**Kick-off: enclosed cabinet delivery robot**

Restaurants and hotels want a robot that carries meals from kitchen to table under cover, so that food stays clean and guests can't reach it on the way. We plan 2,000 a year, as a middle-priced product.

**Load.** Three orders of 14 kg each, with dishes up to 320 mm round and 200 mm high. Staff can also rearrange it for items 300 mm high. They take out one loaded order at a time, and the robot must not tip.

**Size.** It passes a 650 mm aisle with 50 mm free on each side. At most 660 mm long and 1,450 mm high, and 70 kg empty, so that two people can lift it into a van.

**Driving.** At least 1 m/s on level indoor floors. Fully loaded, it stops within 0.5 m on a dry floor, crosses 15 mm door sills, and climbs 8° ramps and stays put there if power fails. It finds its way among people and furniture, and notices a front touch of 30 N at creeping speed.

**Access.** It opens by itself within 3 s, and by hand without power.

**Safety and hygiene.** An emergency stop acts without software. Afterwards one person can wheel the robot away. A spilt cup of 150 ml in the standing robot must not reach the electronics.

**Power.** 25.2 V, a mean draw of 57 W, and 13 hours on a charge. The existing dock has two level contacts, 62 and 80 mm above the floor, the upper one positive.

**Service.** Battery and base electronics must be reachable without lifting off the upper part.

**Making.** We assemble in house and have a general machine and sheet-metal shop. Outside suppliers cover the usual trades: castings, forgings, plastics of every kind, printed parts, extrusions, springs, welding, coatings and circuit boards.

# The design

Positions are in mm from the floor between the drive wheels: x across, y to the rear, z up.

**What the load asks of two wheels**

1. *Load cases.* I budget 60 kg empty, so 102 kg or 1,000 N laden. An 8° ramp pulls with 1,000 × sin 8° = 139 N. On 165 mm wheels that is 139 × 0.0825 / 2 = 5.7 N m each, plus rolling resistance.

2. *Hub motors.* Each 200 W motor gives 5 N m rated and 15 N m peak, so the ramp is a short overload. At 139 rpm it could drive 1.2 m/s without gears; the wheel drivers hold it to 1 m/s. An inline geared motor would reach inward under the chassis plate, only 10.5 mm above the axle's centre line, so a body over 21 mm thick would need a larger cut-out.

3. *Brakes that need power to open.* Two 8 N m spring-applied brakes hold 2 × 8 / 0.0825 = 194 N against the ramp's 139 N. They slow the laden robot at 194 / 102 = 1.9 m/s², so once closed they stop it from 1 m/s in 0.26 m if the tyres grip.

**Grip that grows with the meals**

4. *Rockers.* Drive wheels set rigidly among four castors would lose contact on uneven floors. Wheels on springs alone press equally hard empty and laden: set for 340 N together, they would carry 58% of the empty robot. I put each wheel 125 mm behind a pivot and a front castor 83 mm ahead of it, so both share every load. A 66 N damper spring adds about 40 N per tyre. The tyres carry about 43% of the weight empty and a third laden. Travel is ±6°, or ±13 mm at the wheel.

5. *Arm and axle.* The arm is die-cast A380, ribbed against the twist from a tyre 64 mm outboard. The C45 axle is hollow for the motor cable. At just over three times the laden wheel load, its stress at the arm's face is 540 N × 47 mm / 304 mm³ = 83 MPa.

**A heavy base and a light cabinet**

6. *Chassis.* One 6 mm S355 plate carries everything. The suspension twists it at the front end of each wheel well, to an estimated 295 MPa at 3 g, which rules out S235. S355 yields at 355 MPa, so the larger base asked for below, with its pivots moved, needs this worked out again.

7. *Cabinet.* Two 5 mm aluminium plates, four extruded uprights and a rear spine form the frame, on four steel posts. ABS covers it. Sides and back measure about 0.85 m²: 10 kg in 1.5 mm steel, but 2.2 kg in 2.5 mm ABS, and this weight sits high.

8. *Waist.* The posts leave a slot between base and cabinet, where the lidar sees about 240°. Two depth cameras look up and outward from the base, and a third looks down from the chin.

**Doors in a narrow aisle**

9. *Four-bar doors.* A leaf hinged at the corner would stand more than 200 mm forward when open. Mine rides on a 74 mm crank and a follower at top and bottom, and reaches about 75 mm ahead of the bumper. The price is width: both leaves open span about 650 mm, so they can't open fully in the narrowest aisle.

10. *Door drive.* A worm gearmotor turns each crank 115° at 46°/s, in 2.5 s. Its 2.5 N m gives 2.5 / 0.074 = 34 N at the crank pins. A clutch slips at 4 N m, so a hand with a good hold on the door can open it without power.

**Trays that stay in until lifted**

11. *Levels.* Three glass-filled PP trays lie 231 mm apart, with at least 225 mm clear inside the bay above each floor. The doorway sets this pitch, as it ends below the ceiling. Rail holes every 115.5 mm also allow two levels with 340 mm clear.

12. *Stops.* A drawn tray meets pins after 201 mm, with the middle of its load still over the rails, and is lifted 3.5 mm to come out. Spring leaves hold it at home.

13. *Spills.* The bay floor is a tub with a 1 mm front lip: about 0.42 × 0.47 m × 1 mm = 0.2 litre.

**A bumper that only feels**

14. Two springs hold the band forward. A switch opens after 1.5 mm, at 2 × 1.07 N/mm × 7.8 mm = 17 N plus the switch's own force. The band runs free for 6 mm and then meets rubber.

**Power, stop and leads**

15. *Battery.* 13 h × 57 W = 741 Wh. The 35 Ah pack holds 882 Wh, of which 95% is used.

16. *Stop loop.* The red button breaks the only feed of the stop relays and gate drivers, and of the brakes while the robot is set to drive. A selector switch at the back opens the brakes straight from the battery, so the robot can be wheeled away.

17. *Cables.* Motor leads leave through the axles in a slack loop and plug in under the chassis. The loom climbs the spine. Couplers part it at the battery strap, sockets in the neck part the leads of crown and head, and drawer plugs part the battery cover's leads as it comes off.

**Making, at 2,000 a year**

- Covers, skin, doors and trays: injection moulded. This volume pays for the tools, and one mould makes both pillars, both side panels or both door leaves, since the second is the first upside down. Walls need draft; long pieces are located at one place and have slots or wide holes elsewhere for shrinkage.
- Swing arms, hubs and hub covers: die cast, 4,000 of each, then machined at the seats.
- Chassis, plates and brackets: laser cut and bent where needed, with no tools to pay for.
- Uprights, spine and rails: extruded, sawn and drilled.
- Axles, pins, posts and door shafts: turned.
- Bay liner and ceiling: laser cut from ABS sheet; the liner is bent hot.
- Bought: motor parts, brakes, dampers, castors, bearings, gearmotors, battery, sensors, computer and screen.

**Assembly and service**

1. Build hub motors and suspensions, and bolt them to the chassis with the castors.
2. Add brackets, boards, dock contacts, battery and depth cameras.
3. Build the cabinet frame with liners, doors, rails, roof and computer.
4. Lower it until the posts' spigots enter the chassis; screw it from below and plug in the loom.
5. Slide on the front cover, fit lidar and bumper, then slide on the rear cover and fit the battery cover.
6. Fit pillars, crown, head, side panels, rear shell and trays.

For service, both base covers slide off under the standing cabinet, the front one after bumper and lidar. The battery leaves through the rear hatch.

**Check against the brief**

- Volume: processes suit 2,000 a year. Cost: not costed; parts and moulds have to be priced before release.
- Three loads of 14 kg: rails and trays are laid out for them; to be tested.
- Dishes: met, on a flat floor 368 mm wide. On the top level the doorway ends 208.5 mm above the tray's floor and the lift takes 3.5 mm, so 205 mm pass; with rails 236 mm apart this tray would lie 10 mm higher and only 195 mm would. On the lower two levels 221 mm pass. With two levels, 300 mm is met: 320 mm pass.
- Aisle and size: met, 489 × 593 × 1,288 mm, with 80 mm free on each side. Turning round takes about 690 mm, so it can't do that in the aisle.
- Mass: to be weighed. The parts add up to an estimated 64 kg before cables, over my budget but under 70 kg. A base grown to 550 × 660 mm adds about 0.07 m² of 6 mm steel, or 3.3 kg, which leaves 2.7 kg for cables and all other additions.
- Speed: met, held to 1 m/s of the 1.2 m/s it could do.
- Stopping: 0.39 m by calculation, even at 70 kg empty and if the brakes take 0.1 s to close: 0.1 + 112 × 1² / (2 × 194). This needs friction of 194 / 340 = 0.57; to be tested. From 1.2 m/s it would take 0.51 m at 64 kg empty. Nothing in the robot weighs its load, so the wheel drivers hold it to 1 m/s always. Empty, the brakes can slow it at 194 / 64 = 3 m/s²; whether the rear castors then stay down has to be worked out with the larger base.
- Sills: missed from rest, where about 7 mm is the limit. 15 mm needs a run at 0.3 to 0.6 m/s on a dry floor; to be tested. Its map marks each sill, and it takes them at 0.45 m/s. Stopped short of one, it backs off 0.5 m over the floor that it has just crossed, and comes again. Stopped astride one, it has only about 0.1 m between front castors and drive wheels for a new run, less the sill's width; to be tested too. If either test fails, it needs larger castors, front and rear, and a chassis raised to clear them, which makes it tip sooner.
- 8° ramp: the brakes suffice, but the tyres need friction of about 0.48. Dry only, to be tested; ramps are driven slowly. A wet ramp could let it slide whatever its tread, so staff close the ramp on the robot's screen, and it takes no route over it until they open it again.
- Finding its way: missed near stairs, elsewhere to be tested. Only the chin camera can see a stair edge, and only ahead, so stairs are barred in its map. Lost, it could back down one, so it needs drop sensors behind and must reverse slowly enough for them. The rear castors swing out to the chassis' edge and would hide the floor from sensors in the corners, so their places and that speed have to be worked out with the larger base.
- Touch: about 20 N, to be tested. The bumper can't stop the robot from full speed.
- Opening: met by itself, 2.5 s. Missed by hand: the clutch slips at 4 / 0.074 = 54 N at the crank pins, but the smooth leaves offer little grip for that; each needs a finger pull.
- Food under cover: met, as the shut doors leave only a 2 mm gap round them, with a seal in between.
- Keeping guests out: missed. The doors have no lock, so a firm pull opens them on the way too. Each needs a latch that takes current only to open, with a hidden hand release for staff when power fails; the bolt's place and strength and the way to its release have to be worked out.
- Taking out an order: missed, as there is no margin against tipping. With only the top tray loaded and fully out, the rear castors lift at an estimated 44 N, against up to 43 N to draw it. Empty, a sideways push of about 80 N at 1.1 m tips the robot. The base must grow, within 550 × 660 mm, to set the pivots farther forward and the castors farther out, with no less weight on the tyres; how far has to be worked out, at a cost in turning room.
- Emergency stop and wheeling away: met by the circuit, but a flat battery must be charged or changed before the brakes open.
- Spill: to be tested. The tub holds 0.2 litre dead level; a floor that falls forward 1 mm over its length halves this, and the rest must drain through the sill.
- Draw: 57 W estimated, unladen and driving 40% of the time; to be measured. The drop sensors come on top, so as much must be saved elsewhere.
- Running time: met at that draw, 838 / 57 = 14.7 h. Laden without a pause it falls to about 9 h. A pack that has lost 12% of its capacity no longer gives 13 h and must be changed.
- Dock: met, contacts at 62 and 80 mm, the upper one positive.
- Service access: met. The 130 × 115 mm battery passes the 190 × 126 mm hatch, and with the covers off 168 mm is open above the chassis. Most of their screws lie under it, so the robot is raised for them.

**It still tips too easily**

The model that follows doesn't have the larger base, the drop sensors or the door latches and pulls yet. These three hold up its release.

design.py (build123d, millimetres) builds the pieces and their assembly, and ends with product, the parts list, where each made piece names the folder of its shop programs. Its other words: bodies: what moves as one, the first standing still; joins: how the copies of a body hold; joints: a tree, each at 0 in the pose drawn; flexible: thin and springy; stops: copies that meet at the end of a range; loops: pins that close a linkage; followers: pushed along until they touch; rolls: how it runs on the floor; springs: their two ends; cables: drawn only; order: each copy with the way it comes from, and how far; show: about six seconds of the product at work; along: threaded on before the wire is fixed; bends: pressed aside as the other moves; carries: the load of its use; yearly: how many are made in a year; spec: the ratings, loads, sizes and flows of such a product; drives: what moves each axis; tools: tool points with their payload. Part 1 of 5:

FILE: design.py
"""Enclosed cabinet delivery robot: two hub motors on sprung arms, four castors, two powered doors, three trays."""

import math
from functools import cache

from build123d import *


SUB, KEEP = Mode.SUBTRACT, Mode.INTERSECT
UP, DOWN = (Align.CENTER, Align.CENTER, Align.MIN), (Align.CENTER, Align.CENTER, Align.MAX)
SIDES = (1, -1)

# ---- Plan of the body: bowed front, round corners, straight sides, round back
HALF_W, FRONT_Y, FRONT_R, CORNER_R = 240, -289, 1300, 86
BACK_Y, BACK_R = 68, 222  # where the round back begins, and its radius
WALL = 3
SHUT_LEAN = 3  # of edges along which a mould's halves shut: the bumper's notch, ends and steps, the dock's open wells and the back seams
COVE_R, ROOT_R = 1.5, 0.8  # in the mouldings' inside corners: where walls meet, and at the roots of ribs
CORNER_X, BACK_X = HALF_W - CORNER_R, HALF_W - BACK_R
CORNER_Y = FRONT_Y + FRONT_R - math.sqrt((FRONT_R - CORNER_R) ** 2 - CORNER_X**2)
BOW = math.asin(CORNER_X / (FRONT_R - CORNER_R))

# ---- Base covers
SKIRT_Z, BASE_EDGE_Z, DECK_Z, STEP_EDGE_Z, STEP_Z = 48, 202, 211, 245, 262  # skirt and bumper end straight and are not tucked under, so that the cores draw out
BASE_OUT, BASE_DRAFT, BASE_BEVEL = 1.5, 0.6, 22
STEP_FOOT_Y, STEP_TOP_Y, BASE_SEAM_Y = -82, -48, -5
SEAM_LAP, SEAM_LIP, SEAM_PLAY = 6, 1.3, 0.4  # the rear cover's edge runs in behind the front cover's
SKIRT_SCREW_X, SKIRT_SCREW_FROM_SEAM, SKIRT_LUG_X, SKIRT_LUG_L = 226, 17, 220, 18  # a lug on each side of the seam is screwed under the chassis
EAR_ANGLE, EAR_W, EAR_GAP = 25, 14, 0.08  # beside the hatch the rear cover is screwed to two ears of the chassis
SCOOP_Z, SCOOP_HALF_W, SCOOP_YAW, SCOOP_TILT = 154, (116, 166), 16, 28
DEPTH_WINDOW_AT, DEPTH_WINDOW, DEPTH_BEVEL = (66, -264, 175), (80, 19), (2, 1.5)  # the bevel's width and depth
BUMPER_TOP, BUMPER_END_Y, BUMPER_HALF_W, BUMPER_OUT, BUMPER_WALL = 101.6, -144, 244.5, 13, 2.3  # it stands out far enough to lead the chin by its whole travel
BUMPER_TAIL_IN, BUMPER_TAIL_L, BUMPER_TAIL_TOP = 9, 10, 91  # its ends step in and run behind the skirt, which leaves them room to give
WAIST_NOSE_Y, WAIST_APEX_Y, WAIST_ANGLE, WAIST_HALF_W, WAIST_FLANGE = -182, -202, 32, 186, 30
SPEAKER_X, SPEAKER_Z, GRILLE_HOLE, GRILLE_PITCH, GRILLE_COUNT = 115, 237, 3.2, (7.5, 4.4), (7, 9)
LIDAR_Y, LIDAR_BASE, LIDAR_D = -213, 56, 44
DECK_SCREW = (202, -120)
STEP_SCREW = (202, -22)
BACK_SCREWS = [(202, 20), (116, 212)]
HATCH_HALF_W, HATCH_TOP = 95, 226  # opening for battery and dock contacts

# ---- Cabinet skin
SILL_Z, SILL_TOP, SILL_EDGE_R, CROWN_FOOT, SHOULDER_Z, SHOULDER_R, CROWN_TOP = 267, 372, 14, 1004, 1096, 100, 1171
SEAM = 0.5
DOOR_MID, DOOR_H, DOOR_GAP, DOOR_CORNER_R, DOOR_EDGE_ANGLE, DOOR_SEAM = 687, 697, 2, 22, 55, 1.5
RIDGE_AT, RIDGE_H, RIDGE_HALF_L, RIDGE_FADE, RIDGE_RAMP, RIDGE_BAND = 158, 9, 236, 84, 38, 12
PANEL_IN, PANEL_WALL, PANEL_FRONT_Y, PANEL_MID, PANEL_H, PANEL_CORNER_R, PANEL_GAP = 5, 2.5, -128, 715, 758, 22, 1
PANEL_SCREW_PITCH, PANEL_HOOK_HOLE = 366, (15, 4)  # a hook draws the panel out by a hole behind a corner screw: how far behind, and its diameter
RECESS_BEVEL, RECESS_LEDGE = (6, 1.9), 0.2  # the width and depth of the bevel round the panels; the moulds part at its outer ledge
LEADER_Y, LEADER_WALL = (-72, 200), 3  # the panel is thicker here, so that the melt reaches its far corners
BACK_SEAM_Y, BACK_GAP, BACK_LAP = 224, 0.7, 10
PANEL_RIB_GAP = 0.5  # between the panel's ribs and the rear upright
VENT, VENT_PITCH, VENTS, VENT_Z = (4, 12), 9, 32, (357, 1084)  # in the upright back, where nothing can be poured in
LOWER_OVAL, UPPER_OVAL = (302, 44, 32), (1068, 39, 23)  # z of the middle, width, height
PANE_T, PANE_GAP, OVAL_BEVEL = 1.5, 0.3, (2.4, 1.3)  # the bevel's width and depth
SERVICE_HATCH = (32, 303, 66, 40)  # y, z, width, height
HATCH_END_GAP = 0.6  # room for the stub of its gate
LIGHT_Y, LIGHT_Z, LIGHT_H = 28, 1113, 20
LIGHT_END_ANGLE = 45
COLLAR_Z, COLLAR_HALF_W, COLLAR_R, COLLAR_BACK_Y = 1095, 224, 124, -80
COLLAR_EDGE_R = 4
UPSTAND_H, UPSTAND_T, WELL_PLUG_L = 10, 2, 6  # round the neck's hole, inside the head: spills run past it and out under the chin
STOP_AT = (135, -48)

# ---- Head; its own frame has z out of the face and y up along it
HEAD_AT, HEAD_LEAN = (0, -240, 1207), 35  # set back a little, behind the bumper's stroke
FACE_W, FACE_H, FACE_FULL, GLASS_T, GLASS_GAP = 290.4, 184.4, 2.9, 2, 1.1
HEAD_ROWS = [(0, 148, 95, -95, FACE_FULL), (8, 149.5, 102, -102, 2.94), (16, 150.2, 108, -107, 3), (28, 150.7, 117, -112, 3.1), (42, 151.1, 127, -118, 3.2),
             (60, 151.5, 139, -125, 3.3), (82, 152, 153, -133, 3.4)]  # depth, half width, top, bottom, fullness
HEAD_SEAM, HEAD_DEPTH, HEAD_WALL, NECK_HALF_W, NECK_BACK_Y = 80, 102, 2.5, 136, -123
CHIN_Y, CHIN_Z, CHIN_SLOT, CHIN_FLARE, CHIN_TILT = -289, 1113, (76, 12), 6, 36
HEAD = Plane(HEAD_AT, x_dir=(1, 0, 0), z_dir=(0, -math.cos(math.radians(HEAD_LEAN)), math.sin(math.radians(HEAD_LEAN))))

# ---- Chassis and what stands on it
CHASSIS_Z, CHASSIS_TOP, CHASSIS_IN, CHASSIS_BACK_Y = 93, 99, 8, 270
WELL_R, WELL_END_R = 3, 6  # the corners of a wheel's well; those at its front end, between the cheeks' feet, carry the suspension's load
POSTS, POST_D, POST_THREAD, POST_SPIGOT, POST_WASHER = [(70, -68), (180, 126)], 20, 15, (12, 5), (17, 6.4, 3)
SHEET_T, STOUT_T = 2, 4  # steel brackets, and those that take knocks; the inside of a bend has the same radius
LEAD_IN = 0.4  # at the mouths of reamed seats
LOOM_Y, LOOM_SLOT, LOOM_PITCH, LOOM_RUN_Z, SWITCH_RUN_Z, SOCKET_Z = 258, (58, 24), 7, 229, 244, 1096
SOCKET_PITCH, BACK_SOCKET_PITCH, SOCKET_MOUTH, LOOM_SOCKETS = 16, 18, (12.5, 5), (84, 24, 16)  # for USB-A plugs, side by side
# The bumper's switches open in the first 1.5; it runs free for 6, and the rubber buffer gives the rest. Pushed from the side, it rides back on the V of its guides' holes
BUMPER_GUIDE, BUMPER_TRAVEL, BUMPER_SIDE_PLAY, BUFFER = (165, -262), 7.5, 2.5, (280, 12, 10)
BUMPER_TONGUE, BUMPER_TONGUE_TOP, GUIDE_WASHER = (28, 12), 92.6, (24, 8.4, 2)  # the tongue's width, and how far it reaches behind the guide
BUMPER_LEAD, DOCK_LEAD, GROMMET_D = (180, -170), (82, 240), 10
BUMPER_WEB_Y, BUMPER_PUSH_Z, BUMPER_SPRING_X, BUMPER_BRACKET_SCREW = -276, 70, 42, (30, -256)
BUMPER_SWITCH_X, SWITCH_WEB_Y, SWITCH_BRACKET_W, SWITCH_SCREW_Y = 198, -254, 22, (-234, -220)
LIDAR_WINDOW = (61, 63)  # the lidar comes up through the chassis on its bracket
LIDAR_SHELF_Z, LIDAR_WEB_Y, LIDAR_FOOT_SCREW, LIDAR_SCREWS = 173, -184, (18, -169), [(20, -233), (20, -199)]
DEPTH_CAMERA, DEPTH_SCREW_PITCH, DEPTH_PANE, DEPTH_FOOT_SCREW = (90, 25, 25), 45, (88, 25, 2), (13, 13)
BATTERY, BATTERY_Y, BATTERY_TRAY_SCREWS = (130, 200, 115), 146, [(45, 80), (45, 215)]
STRAP_Y, STRAP_SCREW_X, STRAP_PAD, MAT_T, BATTERY_STOP_SCREW, CLINCH_HOLE = 66, 82, 2, 1, (43, 259), 5.4
BATTERY_Z = CHASSIS_TOP + SHEET_T + MAT_T
BATTERY_PLUG_AT, BATTERY_PLUG = (-57, 182), (16, 14, 26)
COVER_SCREW, PANEL_FLAT_Y, SWITCH_Z, REAR_SENSOR_Z, SWITCH_PITCH, SWITCH_D = (80, 258, 146), 281, 172, 124, 38, 19
DOCK_TOP, DOCK_FLAT_Y, DOCK_SCREW_X, CONTACT, CONTACT_Z, CONTACT_SCREW_X = 100, 284, 78, (100, 10, 3), (62, 80), 40
DOCK_BRACKET_X, DOCK_BRACKET_W, DOCK_FOOT_Y, DOCK_FOOT_SCREW, DOCK_LOW_SCREW, DOCK_RIB_Z = 43, 62, 228, (16, 250), (25, 60), (57, 71)  # the screws' x from a bracket's middle
LUG_T, LUG_REACH, LUG_L = 1.2, 5.5, 10
# The battery cover's leads end in two drawer plugs, which mate as the cover goes on
DRAWER_X, DRAWER_Z, DRAWER_Y, DRAWER_BOSS_Y, DRAWER_PLUG, DRAWER_SOCKET, DRAWER_SCREW_PITCH, DRAWER_SCREW_Y = 80, 189, 258, 268, (14, 30, 16), (22, 36, 26), 48, 240
DRAWER_FLANGE_T = 4

# ---- Castors
CASTORS = [(130, -208), (122, 186)]
CASTOR_D, CASTOR_W, CASTOR_GAP, CASTOR_TRAIL, CASTOR_STEM = 65, 24, 9, 22, (10, 23)
CASTOR_SPACER_L, CASTOR_HOLE_D, CASTOR_PLATE = 40, 46, (30, 8)  # each front castor hangs through the chassis from a plate on its swing arm

# ---- Hub motors and suspension
WHEEL_D, WHEEL_X, TYRE_W = 165, 167, 36
HUB_R, HUB_FLANGE_R, HUB_FACE, HUB_END, HUB_SCREW_R, HUB_SCREWS, MAGNET_R, MAGNET_END = 66, 75, -20, 22, 70.5, 6, 62, 11
AXLE_D, AXLE_SEAT_D, AXLE_BORE, AXLE_THREAD, AXLE_END, AXLE_FLAT, STATOR_FLAT, LEAD_HOLE_AT = 15, 18, 8, 14, -89, 6.5, 8, -4.5
LEAD_HOLE_D, MOTOR_CABLE_D, MOTOR_SOCKET_AT, MOTOR_SOCKET_D, MOTOR_PLUG = 7, 6.5, (106, 90), 16, (11.5, 18)  # the plug passes the arm's bore and the axle's nut
WHEEL_BEARING, WHEEL_SEAT_D, BEARING_SPAN, SEAL_D, SPACER_D = (15, 32, 9), 31.98, 18, 26, 20  # 6002-2RS in an N7 seat
BEARING_FLOAT = 0.8  # a wave washer fills it, and the outer bearing slides on the axle
BRAKE_D, BRAKE_L, BRAKE_HUB_T, BRAKE_SCREW_R, BRAKE_PIN_AT, BRAKE_PIN_D = 94, 14, 5, 28.5, 30, 6
GUARD_X, GUARD_FOOT_Y, GUARD_ARCH, GUARD_SCREWS = (146, 196), 112, [(94, 150), (50, 192)], [(158, 104), (184, 104)]
ENCODER_RING = (48, 40, 4)
ARM_X, ARM_W, ARM_WEB, ARM_SWING = 107, 34, 5, 6
ARM_BEAM, ARM_BOSS_D, ARM_RIB, ARM_RIB_PITCH, ARM_CORE_AT = (25, 26), 26, 3, 21, (50, 6.5)
# The arm is a rocker, with the drive wheel behind its pivot and a front castor ahead, so the tyres take their share of any load: 43% of the weight empty, a third laden
NOSE_SEAT, NOSE_ROOT, NOSE_NECK, NOSE_TIP, NOSE_DEPTH, NOSE_SCREWS, NOSE_THREAD = CHASSIS_Z + CASTOR_SPACER_L, 15, 35, 62, 21, (27, 56), 14  # the nose rises through the chassis; lengths ahead of the pivot
NOSE_STOCK = 0.5
PIVOT, PIVOT_D, PIVOT_BUSH_D = (-125, 76), 12, 14  # the body stands on the pivots and the rear castors, so the pivots lie ahead of its weight with the trays drawn out
DAMPER_Y, DAMPER_Z, DAMPER_SEATS, DAMPER_STROKE, EYE_D, FORK_W = -28, (104, 218), (17, 96), 10.5, 8, 14
STOP_RISE, STOP_D, STOP_GUSSET = 35, 14, 28
CHEEK_T, CHEEK_GAP, CHEEK_FOOT, CHEEK_Y, CHEEK_SCREW_Y, CHEEK_SCREW_OUT = 5, 36.3, 20, (-186, -144), (-177, -153), 12
CHEEK_LOBE = 14

# ---- Cabinet frame, liner and trays
PLATE_T, PLATE_IN, LINER_T = 5, 8.5, 2.5
FLOOR_Z, ROOF_Z = 328, 1072
FLOOR_TOP, ROOF_TOP = FLOOR_Z + PLATE_T, ROOF_Z + PLATE_T
PANEL_X = HALF_W - PANEL_IN
UPRIGHT, UPRIGHT_PORT, UPRIGHT_Y, CAP_T = (16, 40), 13, (-97, 32), 8
DOWEL = (6, 12)
BEAM, BEAM_HALF_L, BEAM_Y, BEAM_SCREWS = (40, 4), 205, -122, [(70, -100), (190, -100)]
UPRIGHT_OUT = PANEL_X - 2 * PANEL_WALL
UPRIGHT_X, BAY_HALF_W = UPRIGHT_OUT - UPRIGHT[0] / 2, UPRIGHT_OUT - UPRIGHT[0] - LINER_T
BAY_HALF_L, BAY_BACK_R, LINER_FRONT_Y = 240, 145, -228
TUB_RIM, TUB_LIP, TUB_LIP_Y, TUB_HALF_W, TUB_JOG_Y = 7, 1, -232, 207, -170
TUB_GATE_HOLE_D = 14  # in the floor plate, under the stub of the floor liner's gate
DRAINS, DRAIN_D, SILL_COLLAR_H = [(190, -200)], 6, 6
SPINE_PORT, SPINE_WEB = (38, 256), 4
REAR_SCREW_X, REAR_SCREW_Y, REAR_SCREW_Z = 16, 281, (420, 1010)
SLOT_TRAVEL, PANEL_TRAVEL, WIDE_HOLE_D, PILLAR_PASS_D = 2.5, 1.2, 5.2, 5  # room at the far screws for the mouldings' shrinkage: pillar, side panel and rear shell have slots, sill and skirts wide holes
JAMB_X, JAMB_Y, PILLAR_SCREW_Z = 213, -232, (458, 918)
SILL_WELLS, CROWN_WELLS, WELL_FLOOR, CROWN_SCREW = [(150, -205), (160, 20), (90, 205)], [(96, -240), (96, -196)], 3.6, (110, 196)
PROJECTOR, PROJECTOR_Y, PROJECTOR_TILT, UNIT_EAR = (64, 70, 46), -237, 30, 3.5
PROJECTOR_SCREWS, PORT_SCREWS = [(40, PROJECTOR_Y - 22), (40, PROJECTOR_Y + 22)], [(206, -1), (206, 65)]
HATCH_X, HATCH_SCREW_Z = 237.4, 294
TRAY_Z, TRAY_PITCH, TRAY_HALF_W, TRAY_FRONT_Y, TRAY_FRONT_R, TRAY_H, TRAY_RIM = 361, 231, 207.6, -238, 70, 20, 15  # the pitch lets a dish 200 high pass the doorway from the top tray
RAIL_Y, RAIL_WEB, RAIL_SCREW_RISE, RAIL_LEVELS = (-225, 90), 6, 7, 6
# A lug on each side of a tray meets a pin while the load is still over the rails; the tray is lifted to pass it
TRAY_PIN, TRAY_PIN_Y, TRAY_PIN_RISE, TRAY_LUG_X, TRAY_LUG_T, TRAY_LIFT = (4, 20), -205, 6.5, 195.3, 3, 3.5
TRAY_RAMP_AT, TRAY_RAMP_L, TRAY_RAMP_H = (203.5, -140), (44, 20), 3.2  # run under the rails' lips as the tray goes home, so that it can't jump
CATCH_T, CATCH_W, CATCH_NOSE = 0.6, 12, [(197.6, 2.1), (192.4, -4.9), (197, -11)]

# ---- Door linkage: a crank and a follower, at top and bottom
SHAFT_AT, CRANK_PIN, FOLLOWER_PIN, FOLLOWER_AT, DOOR_SWING = (220, -192), (170, -247), (116, -247), (197, -140), 115
CRANK_WAY, FOLLOWER_WAY = [(178, -152), (152, -160), (158, -217)], [(140, -162), (104, -198), (104, -222)]
LINK_T, LINK_W, LINK_EYE_D, LINK_PIN_D, LINK_BUSH_D = 5, 14, 20, 8, 10
BRACKET_Z, BRACKET_T, CRANK_Z, FOLLOWER_Z = 338.5, 5, 344.6, 353
CRANK_FLOAT, SHAFT_FLOAT, CRANK_FLAT = 2, 1.5, 4.1  # the door hangs on its upper crank, and the shaft stands on its lower bearing; the other ends float
BRACKET_Y, BRACKET_SCREW_RISE, BRACKET_SCREW_X = -266, 321, (125, 161)
SHAFT_D, SHAFT_BEARING, SHAFT_SEAT_D, SHAFT_FLAT = 10, (8, 16, 5), 15.99, 3  # F688-2RS in an M7 seat
INNER_IN, INNER_WALL, INNER_X, INNER_H, INNER_SCREWS, INNER_SCREW_PITCH = 20, 2, (14, 200), 600, [(36, -275), (165, -268)], 260
SEAL_RIBS, SEAL_Y, SEAL_L, SEAL_LAP = (4, 8), -283.5, 670, 0.55
GEARMOTOR_SCREWS, DOOR_SENSORS, SENSOR_L = [(u, v) for u in (-7, 7) for v in (15, 27)], [(195.5, -162.5), (217, -218.5)], 60  # the crank covers each within 3 degrees of its end

# ---- Roof and head
SKY_Y, SKY_PANE_D, SKY_HOLE_D, MIC_Y, DECK_BOSS_Z = 44, 40, 28, -36, 1160
DECK_BOSSES = [(-26, SKY_Y), (26, SKY_Y), (-34, MIC_Y), (34, MIC_Y)]
NECK_HOLE, NECK_SOCKETS, NECK_SOCKETS_Y, NECK_SOCKETS_SCREW_X = (-184, 150, 104), (116, 16, 14), -162, 66
COMPUTER, COMPUTER_AT, RADIO_AT, CAMERA_SCREW = (146, 102), (0, 126), (-140, 110), (13, -262)
SCREEN, HEAD_PLATE_DEPTH, HEAD_KNEE, BEZEL_BOSSES = (225, 143), 16, -58.5, [(126, 25), (126, -25)]  # 10.1 inch panel
HEAD_POSTS, HEAD_POST_DEPTH, HEAD_FOOT_SCREWS = [(80, 75), (80, 15)], 90, [(42, -197), (42, -183)]
CHIN_SEAT_AT, CHIN_STANDOFF_L = 13, 10

# ---- Boards: size, and the middle of each in the robot
BOARD_T, BOARD_RISE, DRIVER_RISE, BOARD_HOLE_IN, FUSE_AT = 1.6, 10, 25, 5, (8, 33)
BOARDS = {"Power board": ((112, 120), [(0, -24, CHASSIS_TOP)]), "Control board": ((120, 64), [(0, -122, CHASSIS_TOP)]),
          "Wheel driver": ((96, 84), [(120, 159, CHASSIS_TOP), (-120, 159, CHASSIS_TOP)]), "Door board": ((110, 70), [(0, -25, ROOF_TOP)])}
PLUGS = {  # from the middle of each board
    "Power board": {"dock minus": (-47, 43), "key": (-33, 52), "push": (-32, 34), "battery": (-10, 44), "button": (13, 52), "socket": (31, 52), "dock plus": (47, 43),
                    "roof": (-47, 12), "computer": (48, 12), "left drive": (33, -51), "right drive": (-33, -51), "left stop": (22, -53), "right stop": (-22, -53), "control": (0, -53)},
    "Control board": {"supply": (0, 25), "computer": (-25, 25), "left speaker": (38, 25), "right speaker": (-38, 25), "left drive": (53, 0), "right drive": (-53, 0),
                      "lidar": (0, -25), "left bumper": (36, -25), "right bumper": (-36, -25)},
    "Wheel driver": {"motor": (0, 33), "supply": (-39, 18), "stop": (26.5, 17), "bus": (41, -8), "brake": (41, -24), "sensor": (41, 22)},
    "Door board": {"supply": (-26, 27), "computer": (0, 28), "stop": (26, 28), "left motor": (28, -28), "right motor": (-28, -28), "left shut": (48, -16), "right shut": (-48, -16),
                   "left open": (48, -1), "right open": (-48, -1), "left light": (48, 15), "right light": (-48, 15)}}

# ---- Metric threads and standoffs
PITCH, STANDOFF_FLATS, STANDOFF_STUD = {3: 0.5, 4: 0.7, 5: 0.8, 6: 1}, {3: 5.5, 4: 7, 6: 10}, 5
DECK_STANDOFF_L, STEP_STANDOFF_L, CROWN_STANDOFF_L, SEAT_T = 105, 155, 85, 2.5  # the covers lie on them with the floors of their screw wells
DECK_SEAT, STEP_SEAT, CROWN_SEAT = CHASSIS_TOP + DECK_STANDOFF_L, CHASSIS_TOP + STEP_STANDOFF_L, ROOF_TOP + CROWN_STANDOFF_L


# ================================================================ Shapes that several pieces share
def sind(angle):
    return math.sin(math.radians(angle))


def cosd(angle):
    return math.cos(math.radians(angle))


def tand(angle):
    return math.tan(math.radians(angle))


def mirrored(points):
    """Points on the +x side, then their twins on the -x side."""
    return [(side * p[0], *p[1:]) for side in SIDES for p in points]


def block(x, y, z):
    """A box between pairs of coordinates."""
    return Solid.make_box(x[1] - x[0], y[1] - y[0], z[1] - z[0], Plane((x[0], y[0], z[0])))


def facing(origin, normal):
    """A sketch plane with its x level, as seen from outside."""
    return Plane(origin, x_dir=Vector(0, 0, 1).cross(Vector(normal)), z_dir=normal)


def slab(plane, width, height, radius, depth, draft=0.0):
    """A rounded rectangle on a plane, drawn out along its normal; it widens by draft."""
    with BuildPart() as p:
        for rise in (0, depth):
            grow = rise * tand(draft)
            with BuildSketch(plane.offset(rise)):
                RectangleRounded(width + 2 * grow, height + 2 * grow, radius + grow)
        loft(ruled=True)
    return p.part


def peg(at, way, d, length, draft=0.0):
    """A round boss, well or pin from its tip, which widens by draft."""
    if draft:
        return Solid.make_cone(d / 2, d / 2 + length * tand(draft), length, Plane(at, z_dir=way))
    return Solid.make_cylinder(d / 2, length, Plane(at, z_dir=way))


def oblong(at, way, d, length, draft=0.0, travel=SLOT_TRAVEL):
    """A peg drawn out upright, so that a screw has travel in it."""
    with BuildPart() as p:
        for rise in (0, length):
            with BuildSketch(facing(at, way).offset(rise)):
                SlotCenterToCenter(travel, d + 2 * rise * tand(draft), rotation=90)
        loft(ruled=True)
    return p.part


def countersinks(places, way, d):
    """Seats for countersunk screws to ISO 10642, which lie flush at the places."""
    rim = 2.24 * d
    return [Solid.make_cone(d / 2, rim / 2 + 1, (rim - d) / 2 + 1, Plane(Vector(at) - Vector(way) * ((rim - d) / 2), z_dir=way)) for at in places]


def sunk_slot(at, way, d, travel=SLOT_TRAVEL):
    """Such a seat, drawn out upright."""
    deep = (2.24 * d - d) / 2
    return oblong(Vector(at) - Vector(way) * deep, way, d, deep + 1, 45, travel)


def lead_ins(places, way, d):
    """Chamfers at the mouths of a seat; way points out of the metal."""
    return [Solid.make_cone(d / 2, d / 2 + 2 * LEAD_IN, 2 * LEAD_IN, Plane(Vector(at) - Vector(way) * LEAD_IN, z_dir=way)) for at in places]


def boss(at, way, screw, length):
    """A boss for a tapping screw, from its face to the wall, cored all the way."""
    return peg(at, way, 2 * screw - 0.4, length, 0.75) - Solid.make_cone(0.39 * screw, 0.39 * screw - length * tand(0.5), length, Plane(at, z_dir=way))


def plan(z, inset=0.0):
    """The body's outline at a height, set in all round."""
    r, w, half = CORNER_R - inset, HALF_W - inset, (BOW + math.pi / 2) / 2
    front = lambda side, a: (side * (CORNER_X + r * math.sin(a)), CORNER_Y - r * math.cos(a), z)
    back = lambda side, a: (side * (BACK_X + (BACK_R - inset) * cosd(a)), BACK_Y + (BACK_R - inset) * sind(a), z)
    return Face(Wire([
        Edge.make_three_point_arc(front(-1, BOW), (0, FRONT_Y + inset, z), front(1, BOW)),
        Edge.make_three_point_arc(front(1, BOW), front(1, half), (w, CORNER_Y, z)),
        Edge.make_line((w, CORNER_Y, z), back(1, 0)),
        Edge.make_three_point_arc(back(1, 0), back(1, 45), back(1, 90)),
        Edge.make_line(back(1, 90), back(-1, 90)),
        Edge.make_three_point_arc(back(-1, 90), back(-1, 45), back(-1, 0)),
        Edge.make_line(back(-1, 0), (-w, CORNER_Y, z)),
        Edge.make_three_point_arc((-w, CORNER_Y, z), front(-1, half), front(-1, BOW))]))


def hull(levels, blends=(), smooth=False):
    """The plan lofted through (height, inset) levels, with (height, radius) blends."""
    with BuildPart() as p:
        if len(levels) == 2 and levels[0][1] == levels[1][1]:
            extrude(plan(*levels[0]), levels[1][0] - levels[0][0], dir=(0, 0, 1))
        else:
            loft([plan(*level) for level in levels], ruled=not smooth)
        for z, radius in blends:
            fillet([e for e in p.edges() if all(abs((e @ t).Z - z) < 0.01 for t in (0, 0.5, 1))], radius)
    return p.part


def creases(part, where):
    """The edges at which two faces meet at an angle, as far as their middles pass the test."""
    faces = {}
    for face in part.faces():
        for edge in face.edges():
            faces.setdefault(edge, []).append(face)
    return [e for e, pair in faces.items() if len(pair) == 2 and where(e @ 0.5) and pair[0].normal_at(e @ 0.5).get_angle(pair[1].normal_at(e @ 0.5)) > 3]


def front_point(run, inset=0.0):
    """The point of the plan that lies run along it from the middle of the front, and its outward normal."""
    if run < FRONT_R * BOW:
        a, centre, r = run / FRONT_R, Vector(0, FRONT_Y + FRONT_R), FRONT_R
    else:
        a, centre, r = BOW + (run - FRONT_R * BOW) / CORNER_R, Vector(CORNER_X, CORNER_Y), CORNER_R
    normal = Vector(math.sin(a), -math.cos(a))
    return centre + normal * (r - inset), normal


def oval(plane, half_w, low, high, full):
    """A full oval: 2 is an ellipse, more is squarer."""
    power = lambda v: math.copysign(abs(v) ** (2 / full), v)
    turns = [t - 0.09 * math.sin(4 * t) for t in (2 * math.pi * k / 32 - math.pi / 2 for k in range(32))]
    points = [(half_w * power(math.cos(t)), (high + low) / 2 + (high - low) / 2 * power(math.sin(t))) for t in turns]
    return Face(Wire([Edge.make_spline([plane.from_local_coords(p) for p in points], periodic=True, parameters=list(range(33)))]))


def outline(plane, points, radii):
    """A polygon with a radius at each corner."""
    with BuildSketch() as s:
        Polygon(*points, align=None)
        for point, radius in zip(points, radii):
            if radius:
                fillet(s.vertices().sort_by_distance((*point, 0))[0], radius)
    return plane * s.sketch.face()


# ================================================================ Base covers
def base_inset(z):
    return -BASE_OUT + (z - SKIRT_Z) * tand(BASE_DRAFT)


def base_body(edge, top, wall):
    """The base's drafted wall, bevelled in to a flat top."""
    low, e, t = SKIRT_Z - 10 - wall, edge - wall * 0.55, top - wall
    return hull([(low, base_inset(low) + wall), (e, base_inset(e) + wall), (t, BASE_BEVEL + wall * 0.3)], [(t, 24 - wall), (e, 5 - wall)])


def depth_plane(side=1):
    """The wall of the scoop at a depth window."""
    x, y, z = DEPTH_WINDOW_AT
    return facing((side * x, y, z), (side * sind(SCOOP_YAW) * cosd(SCOOP_TILT), -cosd(SCOOP_YAW) * cosd(SCOOP_TILT), sind(SCOOP_TILT)))


def scoop(wall):
    """The hollow that lets the two lower depth cameras look out and up."""
    face = depth_plane().offset(-wall)
    back = lambda x, z: face.origin.Y - ((x - face.origin.X) * face.z_dir.X + (z - face.origin.Z) * face.z_dir.Z) / face.z_dir.Y
    levels = []
    for z, half_w in zip((SCOOP_Z - wall, DECK_Z + 9), SCOOP_HALF_W):
        x = half_w + wall * 0.8
        half = [(x, back(x, z)), (x + (back(x, z) + 420) * 0.9, -420)]
        levels.append(outline(Plane.XY.offset(z), [(0, back(0, z)), *half, *[(-u, v) for u, v in half[::-1]]], (70 - wall, 30 + wall, 0, 0, 30 + wall)))
    with BuildPart() as p:
        loft(levels, ruled=True)
        fillet([e for e in p.edges().group_by(Axis.Z)[0] if e.center().Y > -410], 8 + wall)
    return p.part


def step_cut(wall):
    """All that lies ahead of the slope up to the rear deck."""
    run = (STEP_TOP_Y - STEP_FOOT_Y) / (STEP_Z - DECK_Z)
    y = lambda z: STEP_FOOT_Y + (z - DECK_Z) * run + wall * math.hypot(1, run)
    with BuildPart() as p:
        extrude(outline(Plane.YZ, [(-400, 0), (y(0), 0), (y(300), 300), (-400, 300)], ()), 300, both=True)
    return p.part


def below_deck(wall):
    """What the low deck, its bevel, the scoop and the slope up to the rear deck leave standing."""
    top, fall = DECK_Z - wall, (DECK_Z - BASE_EDGE_Z) / BASE_BEVEL
    with BuildPart() as p:
        add(hull([(-10, -20), (top - fall * (BASE_BEVEL + 20 + wall * 0.3), -20), (top, BASE_BEVEL + wall * 0.3)], [(top, 24 - wall)]))
        add(scoop(wall), mode=SUB)
        fillet([e for e in creases(p.part, lambda at: at.Z > top - 18 and at.Y < -200 and abs(at.X) < HALF_W) if min((e @ 0).Z, (e @ 1).Z) > 180], 16 - wall)
        add(block((-300, 300), (-400, 400), (0, 300)) - step_cut(wall))
    return p.part


def base_front_body(wall):
    with BuildPart() as p:
        add(base_body(STEP_EDGE_Z, STEP_Z, wall))
        add(below_deck(wall), mode=KEEP)
        fillet([e for e in creases(p.part, lambda at: abs(at.Y - STEP_FOOT_Y) < 20 and at.Z > 190) if abs((e @ 0).X - (e @ 1).X) > 1], 10 + wall)
        fillet(creases(p.part, lambda at: at.Z > SCOOP_Z - 14), COVE_R if wall else 3)
    return p.part


def waist_plan(z, inset, back=10):
    """The wedge behind the lidar."""
    y = lambda x: WAIST_APEX_Y + inset / cosd(WAIST_ANGLE) + x * tand(WAIST_ANGLE)
    nose, w = WAIST_NOSE_Y + inset, WAIST_HALF_W - inset
    half = [((nose - y(0)) / tand(WAIST_ANGLE), nose), (w, y(w)), (w, back)]
    r = max(24 - inset, 4)
    return outline(Plane.XY.offset(z), [*half, *[(-x, v) for x, v in half[::-1]]], (r + 16, r, 0, 0, r, r + 16))


def speaker_plane(side=1):
    """The waist's wall at a speaker."""
    return facing((side * SPEAKER_X, WAIST_APEX_Y + SPEAKER_X * tand(WAIST_ANGLE), SPEAKER_Z), (side * sind(WAIST_ANGLE), -cosd(WAIST_ANGLE), 0))


def speaker_screws():
    return [tuple(speaker_plane(side).from_local_coords((u, 0, -17)))[:2] for side in SIDES for u in (-38, 38)]


def wells(places, floor, way, d, draft=1.5):
    """Screw wells from their floor outward."""
    return [peg((x, y, floor), (0, 0, way), d, 70, draft) for x, y in places]


def screw_holes(places, z, d):
    return [peg((x, y, z - 6), (0, 0, 1), d, 12) for x, y in places]


def skirt_screws(way):
    """Behind the seam, or with -1 ahead of it."""
    return mirrored([(SKIRT_SCREW_X, BASE_SEAM_Y + way * SKIRT_SCREW_FROM_SEAM)])


def skirt_lugs(way):
    return [block(sorted((math.copysign(SKIRT_LUG_X, x), math.copysign(HALF_W + 10, x))), (y - SKIRT_LUG_L / 2, y + SKIRT_LUG_L / 2), (CHASSIS_Z - WALL, CHASSIS_Z)) for x, y in skirt_screws(way)]


def skirt_holes(way):
    return [peg((x, y, CHASSIS_Z), (0, 0, -1), WIDE_HOLE_D, WALL + 1) for x, y in skirt_screws(way)]


@cache
def base_front_skin():
    with BuildPart() as p:
        add(base_front_body(0))
        add(wells(mirrored([DECK_SCREW]), DECK_SEAT + SEAT_T, 1, 8), mode=SUB)
        add(wells(mirrored([STEP_SCREW]), STEP_SEAT + SEAT_T, 1, 8), mode=SUB)
        add([peg((x, y, DECK_Z - 11), (0, 0, 1), 2.7, 12, 0.5) for x, y in speaker_screws()], mode=SUB)
    return p.part


@cache
def base_front_room():
    with BuildPart() as p:
        add(base_front_body(WALL))
        add(base_body(STEP_EDGE_Z, STEP_Z, SEAM_LIP) & block((-300, 300), (BASE_SEAM_Y - SEAM_LAP - SEAM, 400), (0, 300)))
        add(skirt_lugs(-1), mode=SUB)
        add([peg((x, y, DECK_SEAT), (0, 0, 1), 13, 8, 2) for x, y in mirrored([DECK_SCREW])], mode=SUB)
        add([peg((x, y, STEP_SEAT), (0, 0, 1), 13, 8, 2) for x, y in mirrored([STEP_SCREW])], mode=SUB)
        add([peg((x, y, DECK_Z - 13), (0, 0, 1), 7, 12, 1) for x, y in speaker_screws()], mode=SUB)
    return p.part


def base_front_trim():
    """Below the skirt, the bumper's notch, and behind the seam."""
    seam, notch = BASE_SEAM_Y - SEAM / 2, BUMPER_END_Y + BUMPER_TRAVEL + SEAM
    points = [(-400, BUMPER_TOP + 1), (notch, BUMPER_TOP + 1), (notch + (BUMPER_TOP + 1 - SKIRT_Z) * tand(SHUT_LEAN), SKIRT_Z), (seam, SKIRT_Z), (seam, 400), (400, 400), (400, -50), (-400, -50)]
    with BuildPart() as p:
        extrude(outline(Plane.YZ, points, ()), 400, both=True)
    return p.part


def base_front_openings():
    """For the lidar and the screws; the top is open to the back, so that the cover slides off past the posts with the cabinet in place."""
    with BuildPart() as p:
        add(slab(Plane((0, LIDAR_Y, DECK_Z - 8)), LIDAR_BASE + 1, LIDAR_BASE + 1, 4.5, 12))
        loft([waist_plan(DECK_Z - 8, WAIST_FLANGE + 2), waist_plan(STEP_Z + 4, WAIST_FLANGE + 4)], ruled=True)
        add(screw_holes(mirrored([DECK_SCREW]), DECK_SEAT, 4.5) + screw_holes(mirrored([STEP_SCREW]), STEP_SEAT, 4.5) + skirt_holes(-1))
    return p.part


def depth_openings():
    """Both depth windows with their bevelled rims, drawn out to the front."""
    (w, h), (wide, deep) = DEPTH_WINDOW, DEPTH_BEVEL
    with BuildPart() as p:
        for side in SIDES:
            wall = depth_plane(side)
            for back, grow in ((8, -0.2), (deep, 0), (-0.1, wide), (-90, wide + 2)):
                with BuildSketch(Plane(wall.origin + Vector(0, back, 0), wall.x_dir, wall.z_dir)):
                    RectangleRounded(w + 2 * grow, h + 2 * grow, 6 + grow)
            loft(ruled=True)
    return p.part


def make_base_front_cover():
    with BuildPart() as p:
        add(base_front_skin())
        add(base_front_room(), mode=SUB)
        add(base_front_trim(), mode=SUB)
        add(base_front_openings(), mode=SUB)
        add(depth_openings(), mode=SUB)
    return p.part


@cache
def base_rear_skin():
    with BuildPart() as p:
        add(base_body(STEP_EDGE_Z, STEP_Z, 0))
        add(block((-300, 300), (-400, BASE_SEAM_Y + SEAM / 2), (0, 300)) - base_body(STEP_EDGE_Z, STEP_Z, SEAM_LIP + SEAM_PLAY), mode=SUB)
        add(wells(mirrored(BACK_SCREWS), STEP_SEAT + SEAT_T, 1, 8), mode=SUB)
    return p.part


@cache
def base_rear_room():
    with BuildPart() as p:
        add(base_body(STEP_EDGE_Z, STEP_Z, WALL))
        add(skirt_lugs(1), mode=SUB)
        add([peg((x, y, STEP_SEAT), (0, 0, 1), 13, 8, 2) for x, y in mirrored(BACK_SCREWS)], mode=SUB)
    return p.part


def back_hatch(gap, low):
    """The opening in the back, seen from behind; it narrows upward, for draft."""
    w, top = HATCH_HALF_W - gap, HATCH_TOP - gap
    side = lambda z: w + (HATCH_TOP - z) * tand(1)
    with BuildPart() as p:
        extrude(outline(Plane.XZ.offset(-200), [(-side(low), low), (side(low), low), (w, top), (-w, top)], (0, 0, 12 - gap, 12 - gap)), 200, dir=(0, 1, 0))
    return p.part


def base_rear_trim():
    with BuildPart() as p:
        add(block((-400, 400), (-400, 400), (-50, SKIRT_Z)))
        add(block((-400, 400), (-400, BASE_SEAM_Y - SEAM_LAP), (-50, 400)))
        add(back_hatch(0, 0))
    return p.part


def base_rear_openings():
    """The top is open to the front, so that the cover slides off past posts and loom with the cabinet in place."""
    x, y = POSTS[1][0] + POST_D / 2 + 2, POSTS[1][1] + POST_D / 2 + 2
    half = [(x, -40), (x, y), (LOOM_SLOT[0] / 2 + 30, 200), (LOOM_SLOT[0] / 2, LOOM_Y + 7)]
    with BuildPart() as p:
        add(screw_holes(mirrored(BACK_SCREWS), STEP_SEAT, 4.5) + skirt_holes(1))
        extrude(outline(Plane.XY.offset(STEP_Z - 8), [*half, *[(-u, v) for u, v in half[::-1]]], (0, 10, 30, 8, 8, 30, 10, 0)), 12, dir=(0, 0, 1))
    return p.part


def ear_screws(depth=0):
    """The place of each on the rear cover's face, or so far under it, and its way out."""
    z = (CHASSIS_Z + CHASSIS_TOP) / 2
    ways = [Vector(side * sind(EAR_ANGLE), cosd(EAR_ANGLE)) for side in SIDES]
    return [(Vector(side * BACK_X, BACK_Y, z) + way * (BACK_R - base_inset(z) - depth), way) for side, way in zip(SIDES, ways)]


def make_base_rear_cover():
    with BuildPart() as p:
        add(base_rear_skin())
        add(base_rear_room(), mode=SUB)
        add(base_rear_trim(), mode=SUB)
        add(base_rear_openings(), mode=SUB)
        for at, way in ear_screws():
            add([peg(at, -way, 3.4, WALL + 1), *countersinks([at], way, 3)], mode=SUB)
    return p.part


def waist_body(wall):
    with BuildPart() as p:
        extrude(waist_plan(DECK_Z + wall, 0.5 + wall, 10 + wall), SILL_Z + 10 - DECK_Z, dir=(0, 0, 1))
        draft(p.faces().sort_by(Axis.Z)[1:-1], Plane.XY.offset(DECK_Z + wall), -1)
        if wall:
            fillet(p.edges().group_by(Axis.Z)[0], COVE_R)
    return p.part


def waist_trim():
    """Above the rim, and behind the slope of the base."""
    with BuildPart() as p:
        add(block((-400, 400), (-400, 400), (100, 400)))
        add(step_cut(-0.5) & block((-300, 300), (-300, 300), (50, SILL_Z - 1)), mode=SUB)
        add(block((-300, 300), (STEP_FOOT_Y - 6, 0), (150, DECK_Z + HEAD_WALL)))
    return p.part


def waist_openings():
    with BuildPart() as p:
        extrude(waist_plan(DECK_Z - 4, WAIST_FLANGE), 12, dir=(0, 0, 1))
        add(screw_holes(speaker_screws(), DECK_Z, 4))
    return p.part


def grille_pins(d=GRILLE_HOLE):
    """Two staggered patches of holes for the speakers."""
    (across, up), (columns, rows) = GRILLE_PITCH, GRILLE_COUNT
    pins = []
    for side in SIDES:
        for row in range(rows):
            count = columns - row % 2
            for column in range(count):
                x = SPEAKER_X + (column - (count - 1) / 2) * across
                y = WAIST_APEX_Y + x * tand(WAIST_ANGLE)
                pins.append(peg((side * x, y + 7, SPEAKER_Z + (row - (rows - 1) / 2) * up), (0, -1, 0), d, 11))
    return pins


def make_waist_cover():
    with BuildPart() as p:
        add(waist_body(0))
        add(waist_body(HEAD_WALL), mode=SUB)
        add(waist_trim(), mode=SUB)
        add(waist_openings(), mode=SUB)
        add(grille_pins(), mode=SUB)
    return p.part

@cache
def bumper_body(wall):
    """The plan of the base, as wide as the robot, and moved forward to lead the chin by the bumper's travel. Its ends step in, and at each guide its top steps down under the chassis."""
    out, low, end = BUMPER_HALF_W - HALF_W, SKIRT_Z - 10 - wall, BUMPER_END_Y - wall
    tail, floor = wall - out + BUMPER_TAIL_IN, BUMPER_TONGUE_TOP - wall
    with BuildPart() as p:
        with Locations((0, out - BUMPER_OUT, 0)):
            add(hull([(low, wall - out - 0.1), (BUMPER_TOP - wall, wall - out + 0.5)], [(BUMPER_TOP - wall, 3.5 - wall)]))
        extrude(outline(Plane.YZ, [(end + (BUMPER_TOP - 20) * tand(SHUT_LEAN), 20), (400, 20), (400, BUMPER_TOP), (end, BUMPER_TOP)], ()), 300, both=True, mode=SUB)
        if wall:
            fillet(creases(p.part, lambda at: abs(at.Y - end) < 3 and at.Z > SKIRT_Z), ROOT_R)
        add(hull([(low, tail - 0.1), (BUMPER_TAIL_TOP - wall, tail + 0.4)]) & block((-300, 300), (end - 5, end + 40), (0, 200)))
        if not wall:
            fillet(creases(p.part, lambda at: abs(at.Y - end) < 3 and abs(abs(at.X) - HALF_W + tail) < 1 and at.Z < BUMPER_TAIL_TOP - 10), ROOT_R)
        step = hull([(floor, -0.3 - wall), (floor + 20, -0.3 - wall - 20 * tand(SHUT_LEAN))])
        for x, _ in mirrored([BUMPER_GUIDE]):
            add(step & slab(Plane((x, FRONT_Y, floor)), BUMPER_TONGUE[0] + 4 + 2 * wall, 100, 1, 20, SHUT_LEAN), mode=SUB)
    return p.part


def bumper_trim():
    """Below the skirt, and behind the tails."""
    end = lambda z: (BUMPER_END_Y + BUMPER_TAIL_L + (BUMPER_TAIL_TOP - z) * tand(SHUT_LEAN), z)
    with BuildPart() as p:
        extrude(outline(Plane.YZ, [(-400, SKIRT_Z), end(SKIRT_Z), end(BUMPER_TOP + 20), (400, BUMPER_TOP + 20), (400, -50), (-400, -50)], ()), 400, both=True)
    return p.part


def bumper_room():
    return bumper_body(BUMPER_WALL)


def guide_hole():
    """The springs draw the guide into the point of a V; from there the bumper can go back, and with that to either side."""
    r, side = LINK_PIN_D / 2 + 0.2, BUMPER_SIDE_PLAY
    with BuildSketch() as s:
        Polygon((0, -0.2), (-side, -side - 0.2), (-side, 0.2 - BUMPER_TRAVEL), (side, 0.2 - BUMPER_TRAVEL), (side, -side - 0.2), align=None)
        offset(amount=r)
    return s.sketch


def bumper_openings():
    """The top is a narrow rim, with a tongue for each guide."""
    (width, reach), tail = BUMPER_TONGUE, BUMPER_HALF_W - BUMPER_TAIL_IN
    with BuildPart() as p:
        with BuildSketch(Plane.XY.offset(BUMPER_TAIL_TOP - 6)):
            add(plan(0, 0.2))
            with Locations(*mirrored([BUMPER_GUIDE])):
                Rectangle(width + 12, 80, mode=KEEP)
            add(plan(0, 10))
            with Locations((0, BUMPER_END_Y + 34)):
                Rectangle(2 * (tail - BUMPER_WALL - 1), 100)
            with Locations(*[(x, y + reach - 30) for x, y in mirrored([BUMPER_GUIDE])]):
                RectangleRounded(width, 60, 8, mode=SUB)
            with Locations(*mirrored([BUMPER_GUIDE])):
                add(guide_hole())
        extrude(amount=20)
    return p.part


def bumper_relief():
    """Over the tails the rim is cut back, to pass the chassis."""
    return slab(Plane((0, BUMPER_END_Y + 34, BUMPER_TAIL_TOP)), 2 * (BUMPER_HALF_W - BUMPER_TAIL_IN), 100, 1, 14, SHUT_LEAN)


def make_bumper():
    with BuildPart() as p:
        add(bumper_body(0))
        add(bumper_room(), mode=SUB)
        add(bumper_trim(), mode=SUB)
        add(bumper_openings(), mode=SUB)
        add(bumper_relief(), mode=SUB)
    return p.part


# ================================================================ Cabinet skin
DOOR_RUN = FRONT_R * BOW + CORNER_R * (math.radians(DOOR_EDGE_ANGLE) - BOW)


def door_outline(gap):
    """One door's outline, grown by gap, as a body that runs out through its corner."""
    point, normal = front_point(DOOR_RUN)
    plane = facing(point + Vector(0, 0, DOOR_MID), normal)
    with BuildPart() as p:
        with BuildSketch(plane.offset(-170)):
            with Locations((-200, 0)):
                RectangleRounded(400 + 2 * gap, DOOR_H + 2 * gap, DOOR_CORNER_R + gap)
        extrude(amount=420)
        add(block((0 if gap else DOOR_SEAM / 2, 500), (-500, -205), (0, 1300)), mode=KEEP)
    return p.part


def doorway():
    with BuildPart() as p:
        add(door_outline(DOOR_GAP))
        mirror(about=Plane.YZ)
    return p.part


def panel_outline(gap):
    """The side panels' outline, grown by gap, as a body that runs across the robot and out at its back."""
    return slab(facing((-500, PANEL_FRONT_Y + 350, PANEL_MID), (1, 0, 0)), 700 + 2 * gap, PANEL_H + 2 * gap, PANEL_CORNER_R + gap, 1000)


def recess_bevel(inset, way):
    """The bevel that leads in to the panels, in a wall of that inset: along their top, or with -1 along their foot, and round the front corners."""
    (wide, deep), edge = RECESS_BEVEL, PANEL_MID + way * (PANEL_H / 2 + PANEL_GAP)
    rows = [(-1, deep + (deep - RECESS_LEDGE) / wide), (wide, RECESS_LEDGE)]
    with BuildPart() as p:
        for grow, depth in (*rows, (wide, -60)):
            z, front = edge + way * grow, PANEL_FRONT_Y - PANEL_GAP - grow
            with BuildSketch(facing((HALF_W - inset(z) - depth, 0, z), (cosd(1), 0, way * sind(1)))):
                with Locations((front + 200, -way * 100)):
                    RectangleRounded(400, 200, PANEL_CORNER_R + PANEL_GAP + grow)
        loft(ruled=True)
        split(bisect_by=Plane.XZ)
        mirror(about=Plane.YZ)
        levels = sorted((edge + way * grow, inset(edge + way * grow) + depth) for grow, depth in rows)
        add(block((-290, 290), (0, 400), [z for z, _ in levels]) - hull(levels))
    return p.part


def sill_inset(z):
    return (SILL_TOP - z) * tand(1)


def sill_body(wall):
    low, high = SILL_Z + wall, SILL_TOP + 10 + wall
    return hull([(low, sill_inset(low) + wall), (high, sill_inset(high) + wall)], [(low, SILL_EDGE_R - wall)])


@cache
def sill_skin():
    with BuildPart() as p:
        add(sill_body(0))
        add(wells(mirrored(SILL_WELLS), FLOOR_Z - WELL_FLOOR, -1, 11), mode=SUB)
        fillet(creases(p.part, lambda at: abs(at.Z - FLOOR_Z + WELL_FLOOR) < 0.01), ROOT_R)
    return p.part


@cache
def sill_room():
    with BuildPart() as p:
        add(sill_body(WALL))
        add(wells(mirrored(SILL_WELLS), FLOOR_Z, -1, 15.5), mode=SUB)
        rim = SILL_Z + WALL + SILL_COLLAR_H  # collars keep what runs in here away from the base
        add([peg((x, y, rim), (0, 0, -1), POST_D + 5.4, SILL_COLLAR_H + 1, 1) for x, y in mirrored(POSTS)], mode=SUB)
        add(slab(Plane((0, LOOM_Y, rim), x_dir=(1, 0, 0), z_dir=(0, 0, -1)), LOOM_SLOT[0] + 3.4, LOOM_SLOT[1] + 3.4, 9.7, SILL_COLLAR_H + 1, 1), mode=SUB)
        fillet(creases(p.part, lambda at: abs(at.Z - SILL_Z - WALL) < 0.01), COVE_R)
    return p.part


def sill_trim():
    with BuildPart() as p:
        add(block((-500, 500), (-500, 500), (SILL_TOP - SEAM, 1300)))
        add([doorway(), panel_outline(PANEL_GAP), recess_bevel(sill_inset, -1)])
    return p.part


def sill_openings():
    with BuildPart() as p:
        add(screw_holes(mirrored(SILL_WELLS), FLOOR_Z - 1, WIDE_HOLE_D))
        add([peg((x, y, SILL_Z - 2), (0, 0, 1), POST_D + 1.8, 14, 0.6) for x, y in mirrored(POSTS)])
        add(slab(Plane((0, LOOM_Y, SILL_Z - 2)), LOOM_SLOT[0] - 0.2, LOOM_SLOT[1] - 0.2, 7.9, 14, 0.6))
        add(screw_holes(mirrored(DRAINS), SILL_Z + 1, DRAIN_D))  # over the open deck
    return p.part


def oval_plane(size, inset):
    """The floor of the pocket for an oval pane."""
    return facing((0, FRONT_Y + inset + PANE_T + 0.2, size[0]), (0, -1, 0))


def oval_opening(size, inset):
    """A pocket with a bevelled rim, and the window in its floor."""
    (_, w, h), (wide, deep) = size, OVAL_BEVEL
    floor, foot = oval_plane(size, inset), PANE_T + 0.3 - deep
    with BuildPart() as p:
        for rise, grow in ((0, PANE_GAP), (foot, PANE_GAP), (foot + deep, PANE_GAP + wide), (90, PANE_GAP + wide + 1.5)):
            with BuildSketch(floor.offset(rise)):
                RectangleRounded(w + 2 * grow, h + 2 * grow, h / 2 - 0.5 + grow)
        loft(ruled=True)
        add(slab(floor.offset(-5), w - 7, h - 7, h / 2 - 4, 6, 1))
    return p.part


def hatch_plane(x):
    return facing((x, *SERVICE_HATCH[:2]), (1, 0, 0))


def hatch_opening():
    w, h = SERVICE_HATCH[2:]
    with BuildPart() as p:
        add(slab(hatch_plane(HATCH_X), w, h, 9, 90, 1))
        add(slab(hatch_plane(HATCH_X - 5), w - 8, h - 8, 5, 6, 1))
    return p.part


def make_sill():
    with BuildPart() as p:
        add(sill_skin())
        add(sill_room(), mode=SUB)
        add(sill_trim(), mode=SUB)
        add(sill_openings(), mode=SUB)
        add([oval_opening(LOWER_OVAL, sill_inset(LOWER_OVAL[0])), hatch_opening()], mode=SUB)
    return p.part


def crown_inset(z):
    return (z - CROWN_FOOT) * tand(1) + (SHOULDER_R - math.sqrt(SHOULDER_R**2 - (z - SHOULDER_Z) ** 2) if z > SHOULDER_Z else 0)


@cache
def crown_body(wall):
    """A drafted wall that curves in over the shoulder to the flat top."""
    low, top = CROWN_FOOT - 10 - wall, CROWN_TOP - wall
    inset = lambda z: crown_inset(z) + wall * math.hypot(1, crown_inset(z + 0.5) - crown_inset(z - 0.5))
    heights = [low + (top - low) * k / 14 for k in range(15)]
    return hull([(z, inset(z)) for z in heights], [(top, 14 - wall)], smooth=True)


@cache
def collar(wall):
    """The bowl in which the head sits; it opens to the front."""
    with BuildPart() as p:
        add(block((-COLLAR_HALF_W - wall, COLLAR_HALF_W + wall), (-600, COLLAR_BACK_Y + wall), (COLLAR_Z - wall, 1500)))
        fillet([e for e in p.edges() if e.center().Y > -590 and e.center().Z < 1490], COLLAR_R + wall)
    return p.part


def neck_hole(out):
    """The hole under the head, or so far out from it; a hand reaches the neck's sockets through it."""
    y, width, length = NECK_HOLE
    with BuildPart() as p:
        for rise in (-10, 45):
            grow = out - (rise - UPSTAND_H) * tand(0.5)
            with BuildSketch(Plane((0, y, COLLAR_Z + rise))):
                RectangleRounded(width + 2 * grow, length + 2 * grow, 8 + grow)
        loft(ruled=True)
    return p.part


@cache
def crown_skin():
    with BuildPart() as p:
        add(crown_body(0))
        add(collar(0), mode=SUB)
        fillet(creases(p.part, lambda at: at.Z > COLLAR_Z - 10), COLLAR_EDGE_R)
        add((neck_hole(UPSTAND_T) & collar(1)) - collar(-UPSTAND_H))
        add(wells(mirrored(CROWN_WELLS), ROOF_TOP + WELL_FLOOR, 1, 9.5), mode=SUB)
        add(wells(mirrored([CROWN_SCREW]), CROWN_SEAT + SEAT_T, 1, 8), mode=SUB)
        add(peg((0, SKY_Y, CROWN_TOP - PANE_T), (0, 0, 1), SKY_PANE_D + 2 * PANE_GAP, 5), mode=SUB)
    return p.part


@cache
def crown_room():
    with BuildPart() as p:
        add(crown_body(WALL))
        add(collar(WALL), mode=SUB)
        add([peg((x, y, ROOF_TOP), (0, 0, 1), 14, 32, 1.5) for x, y in mirrored(CROWN_WELLS)], mode=SUB)
        fillet(creases(p.part, lambda at: at.Z > COLLAR_Z - 10), COVE_R)
        add([peg((x, y, CROWN_SEAT), (0, 0, 1), 13, 8, 2) for x, y in mirrored([CROWN_SCREW])], mode=SUB)
        add([boss((x, y, DECK_BOSS_Z), (0, 0, 1), 2.9, 10) for x, y in DECK_BOSSES], mode=SUB)
    return p.part


def crown_trim():
    with BuildPart() as p:
        add(block((-500, 500), (-500, 500), (0, CROWN_FOOT + SEAM)))
        add([doorway(), panel_outline(PANEL_GAP), recess_bevel(crown_inset, 1)])
    return p.part


def crown_openings():
    with BuildPart() as p:
        add(screw_holes(mirrored(CROWN_WELLS), ROOF_TOP + 1, 4.5) + screw_holes(mirrored([CROWN_SCREW]), CROWN_SEAT, 4.5))
        add(screw_holes([STOP_AT], CROWN_TOP, 22.4) + screw_holes([(0, SKY_Y)], CROWN_TOP, SKY_HOLE_D))
        add(screw_holes([(u, MIC_Y + v) for u in (-16, 16) for v in (-16, 16)], CROWN_TOP, 2))  # microphones
        add(neck_hole(0))
    return p.part


def light_outline(gap):
    """A strip along the shoulder, which runs round the back corner."""
    end = BACK_Y + BACK_R * sind(LIGHT_END_ANGLE)
    return slab(facing((150, (LIGHT_Y + end) / 2, LIGHT_Z), (1, 0, 0)), end - LIGHT_Y + 2 * gap - 0.8, LIGHT_H + 2 * gap - 0.8, max(3 + gap, 1), 170, 0.5)


def on_side(side, body):
    return body if side > 0 else body.mirror(Plane.YZ)


def light_opening(side):
    with BuildPart() as p:
        add(light_outline(PANE_GAP))
        add(crown_body(PANE_T), mode=SUB)
        add(light_outline(-4))
    return on_side(side, p.part)


def make_crown():
    with BuildPart() as p:
        add(crown_skin())
        add(crown_room(), mode=SUB)
        add(crown_trim(), mode=SUB)
        add(crown_openings(), mode=SUB)
        add([oval_opening(UPPER_OVAL, crown_inset(UPPER_OVAL[0])), light_opening(1), light_opening(-1)], mode=SUB)
    return p.part


def make_light(side):
    with BuildPart() as p:
        add(crown_body(-1))
        add(light_outline(0), mode=KEEP)
        add(crown_body(PANE_T - 0.05), mode=SUB)
        if side < 0:
            mirror(about=Plane.YZ, mode=Mode.REPLACE)
    return p.part


def upright_body(inset):
    """The plan, straight up through the whole cabinet."""
    return hull([(200 - inset, inset), (1250 + inset, inset)])


@cache
def pillar_skin():
    with BuildPart() as p:
        add(upright_body(0))
        (wide, deep), edge = RECESS_BEVEL, PANEL_FRONT_Y - PANEL_GAP
        step = [(PANEL_X - PANEL_WALL, edge), (HALF_W - deep, edge - 0.3), (HALF_W + deep, edge - 2 * wide), (HALF_W + deep, 400), (PANEL_X - PANEL_WALL, 400)]
        extrude(outline(Plane.XY, step, (0.8, 0, 0, 0, 0)), 1400, dir=(0, 0, 1), mode=SUB)
        low, high = [(PANEL_X - PANEL_WALL, UPRIGHT_Y[0], z) for z in PILLAR_SCREW_Z]
        add([*countersinks([low], (1, 0, 0), 3), sunk_slot(high, (1, 0, 0), 3)], mode=SUB)
    return p.part
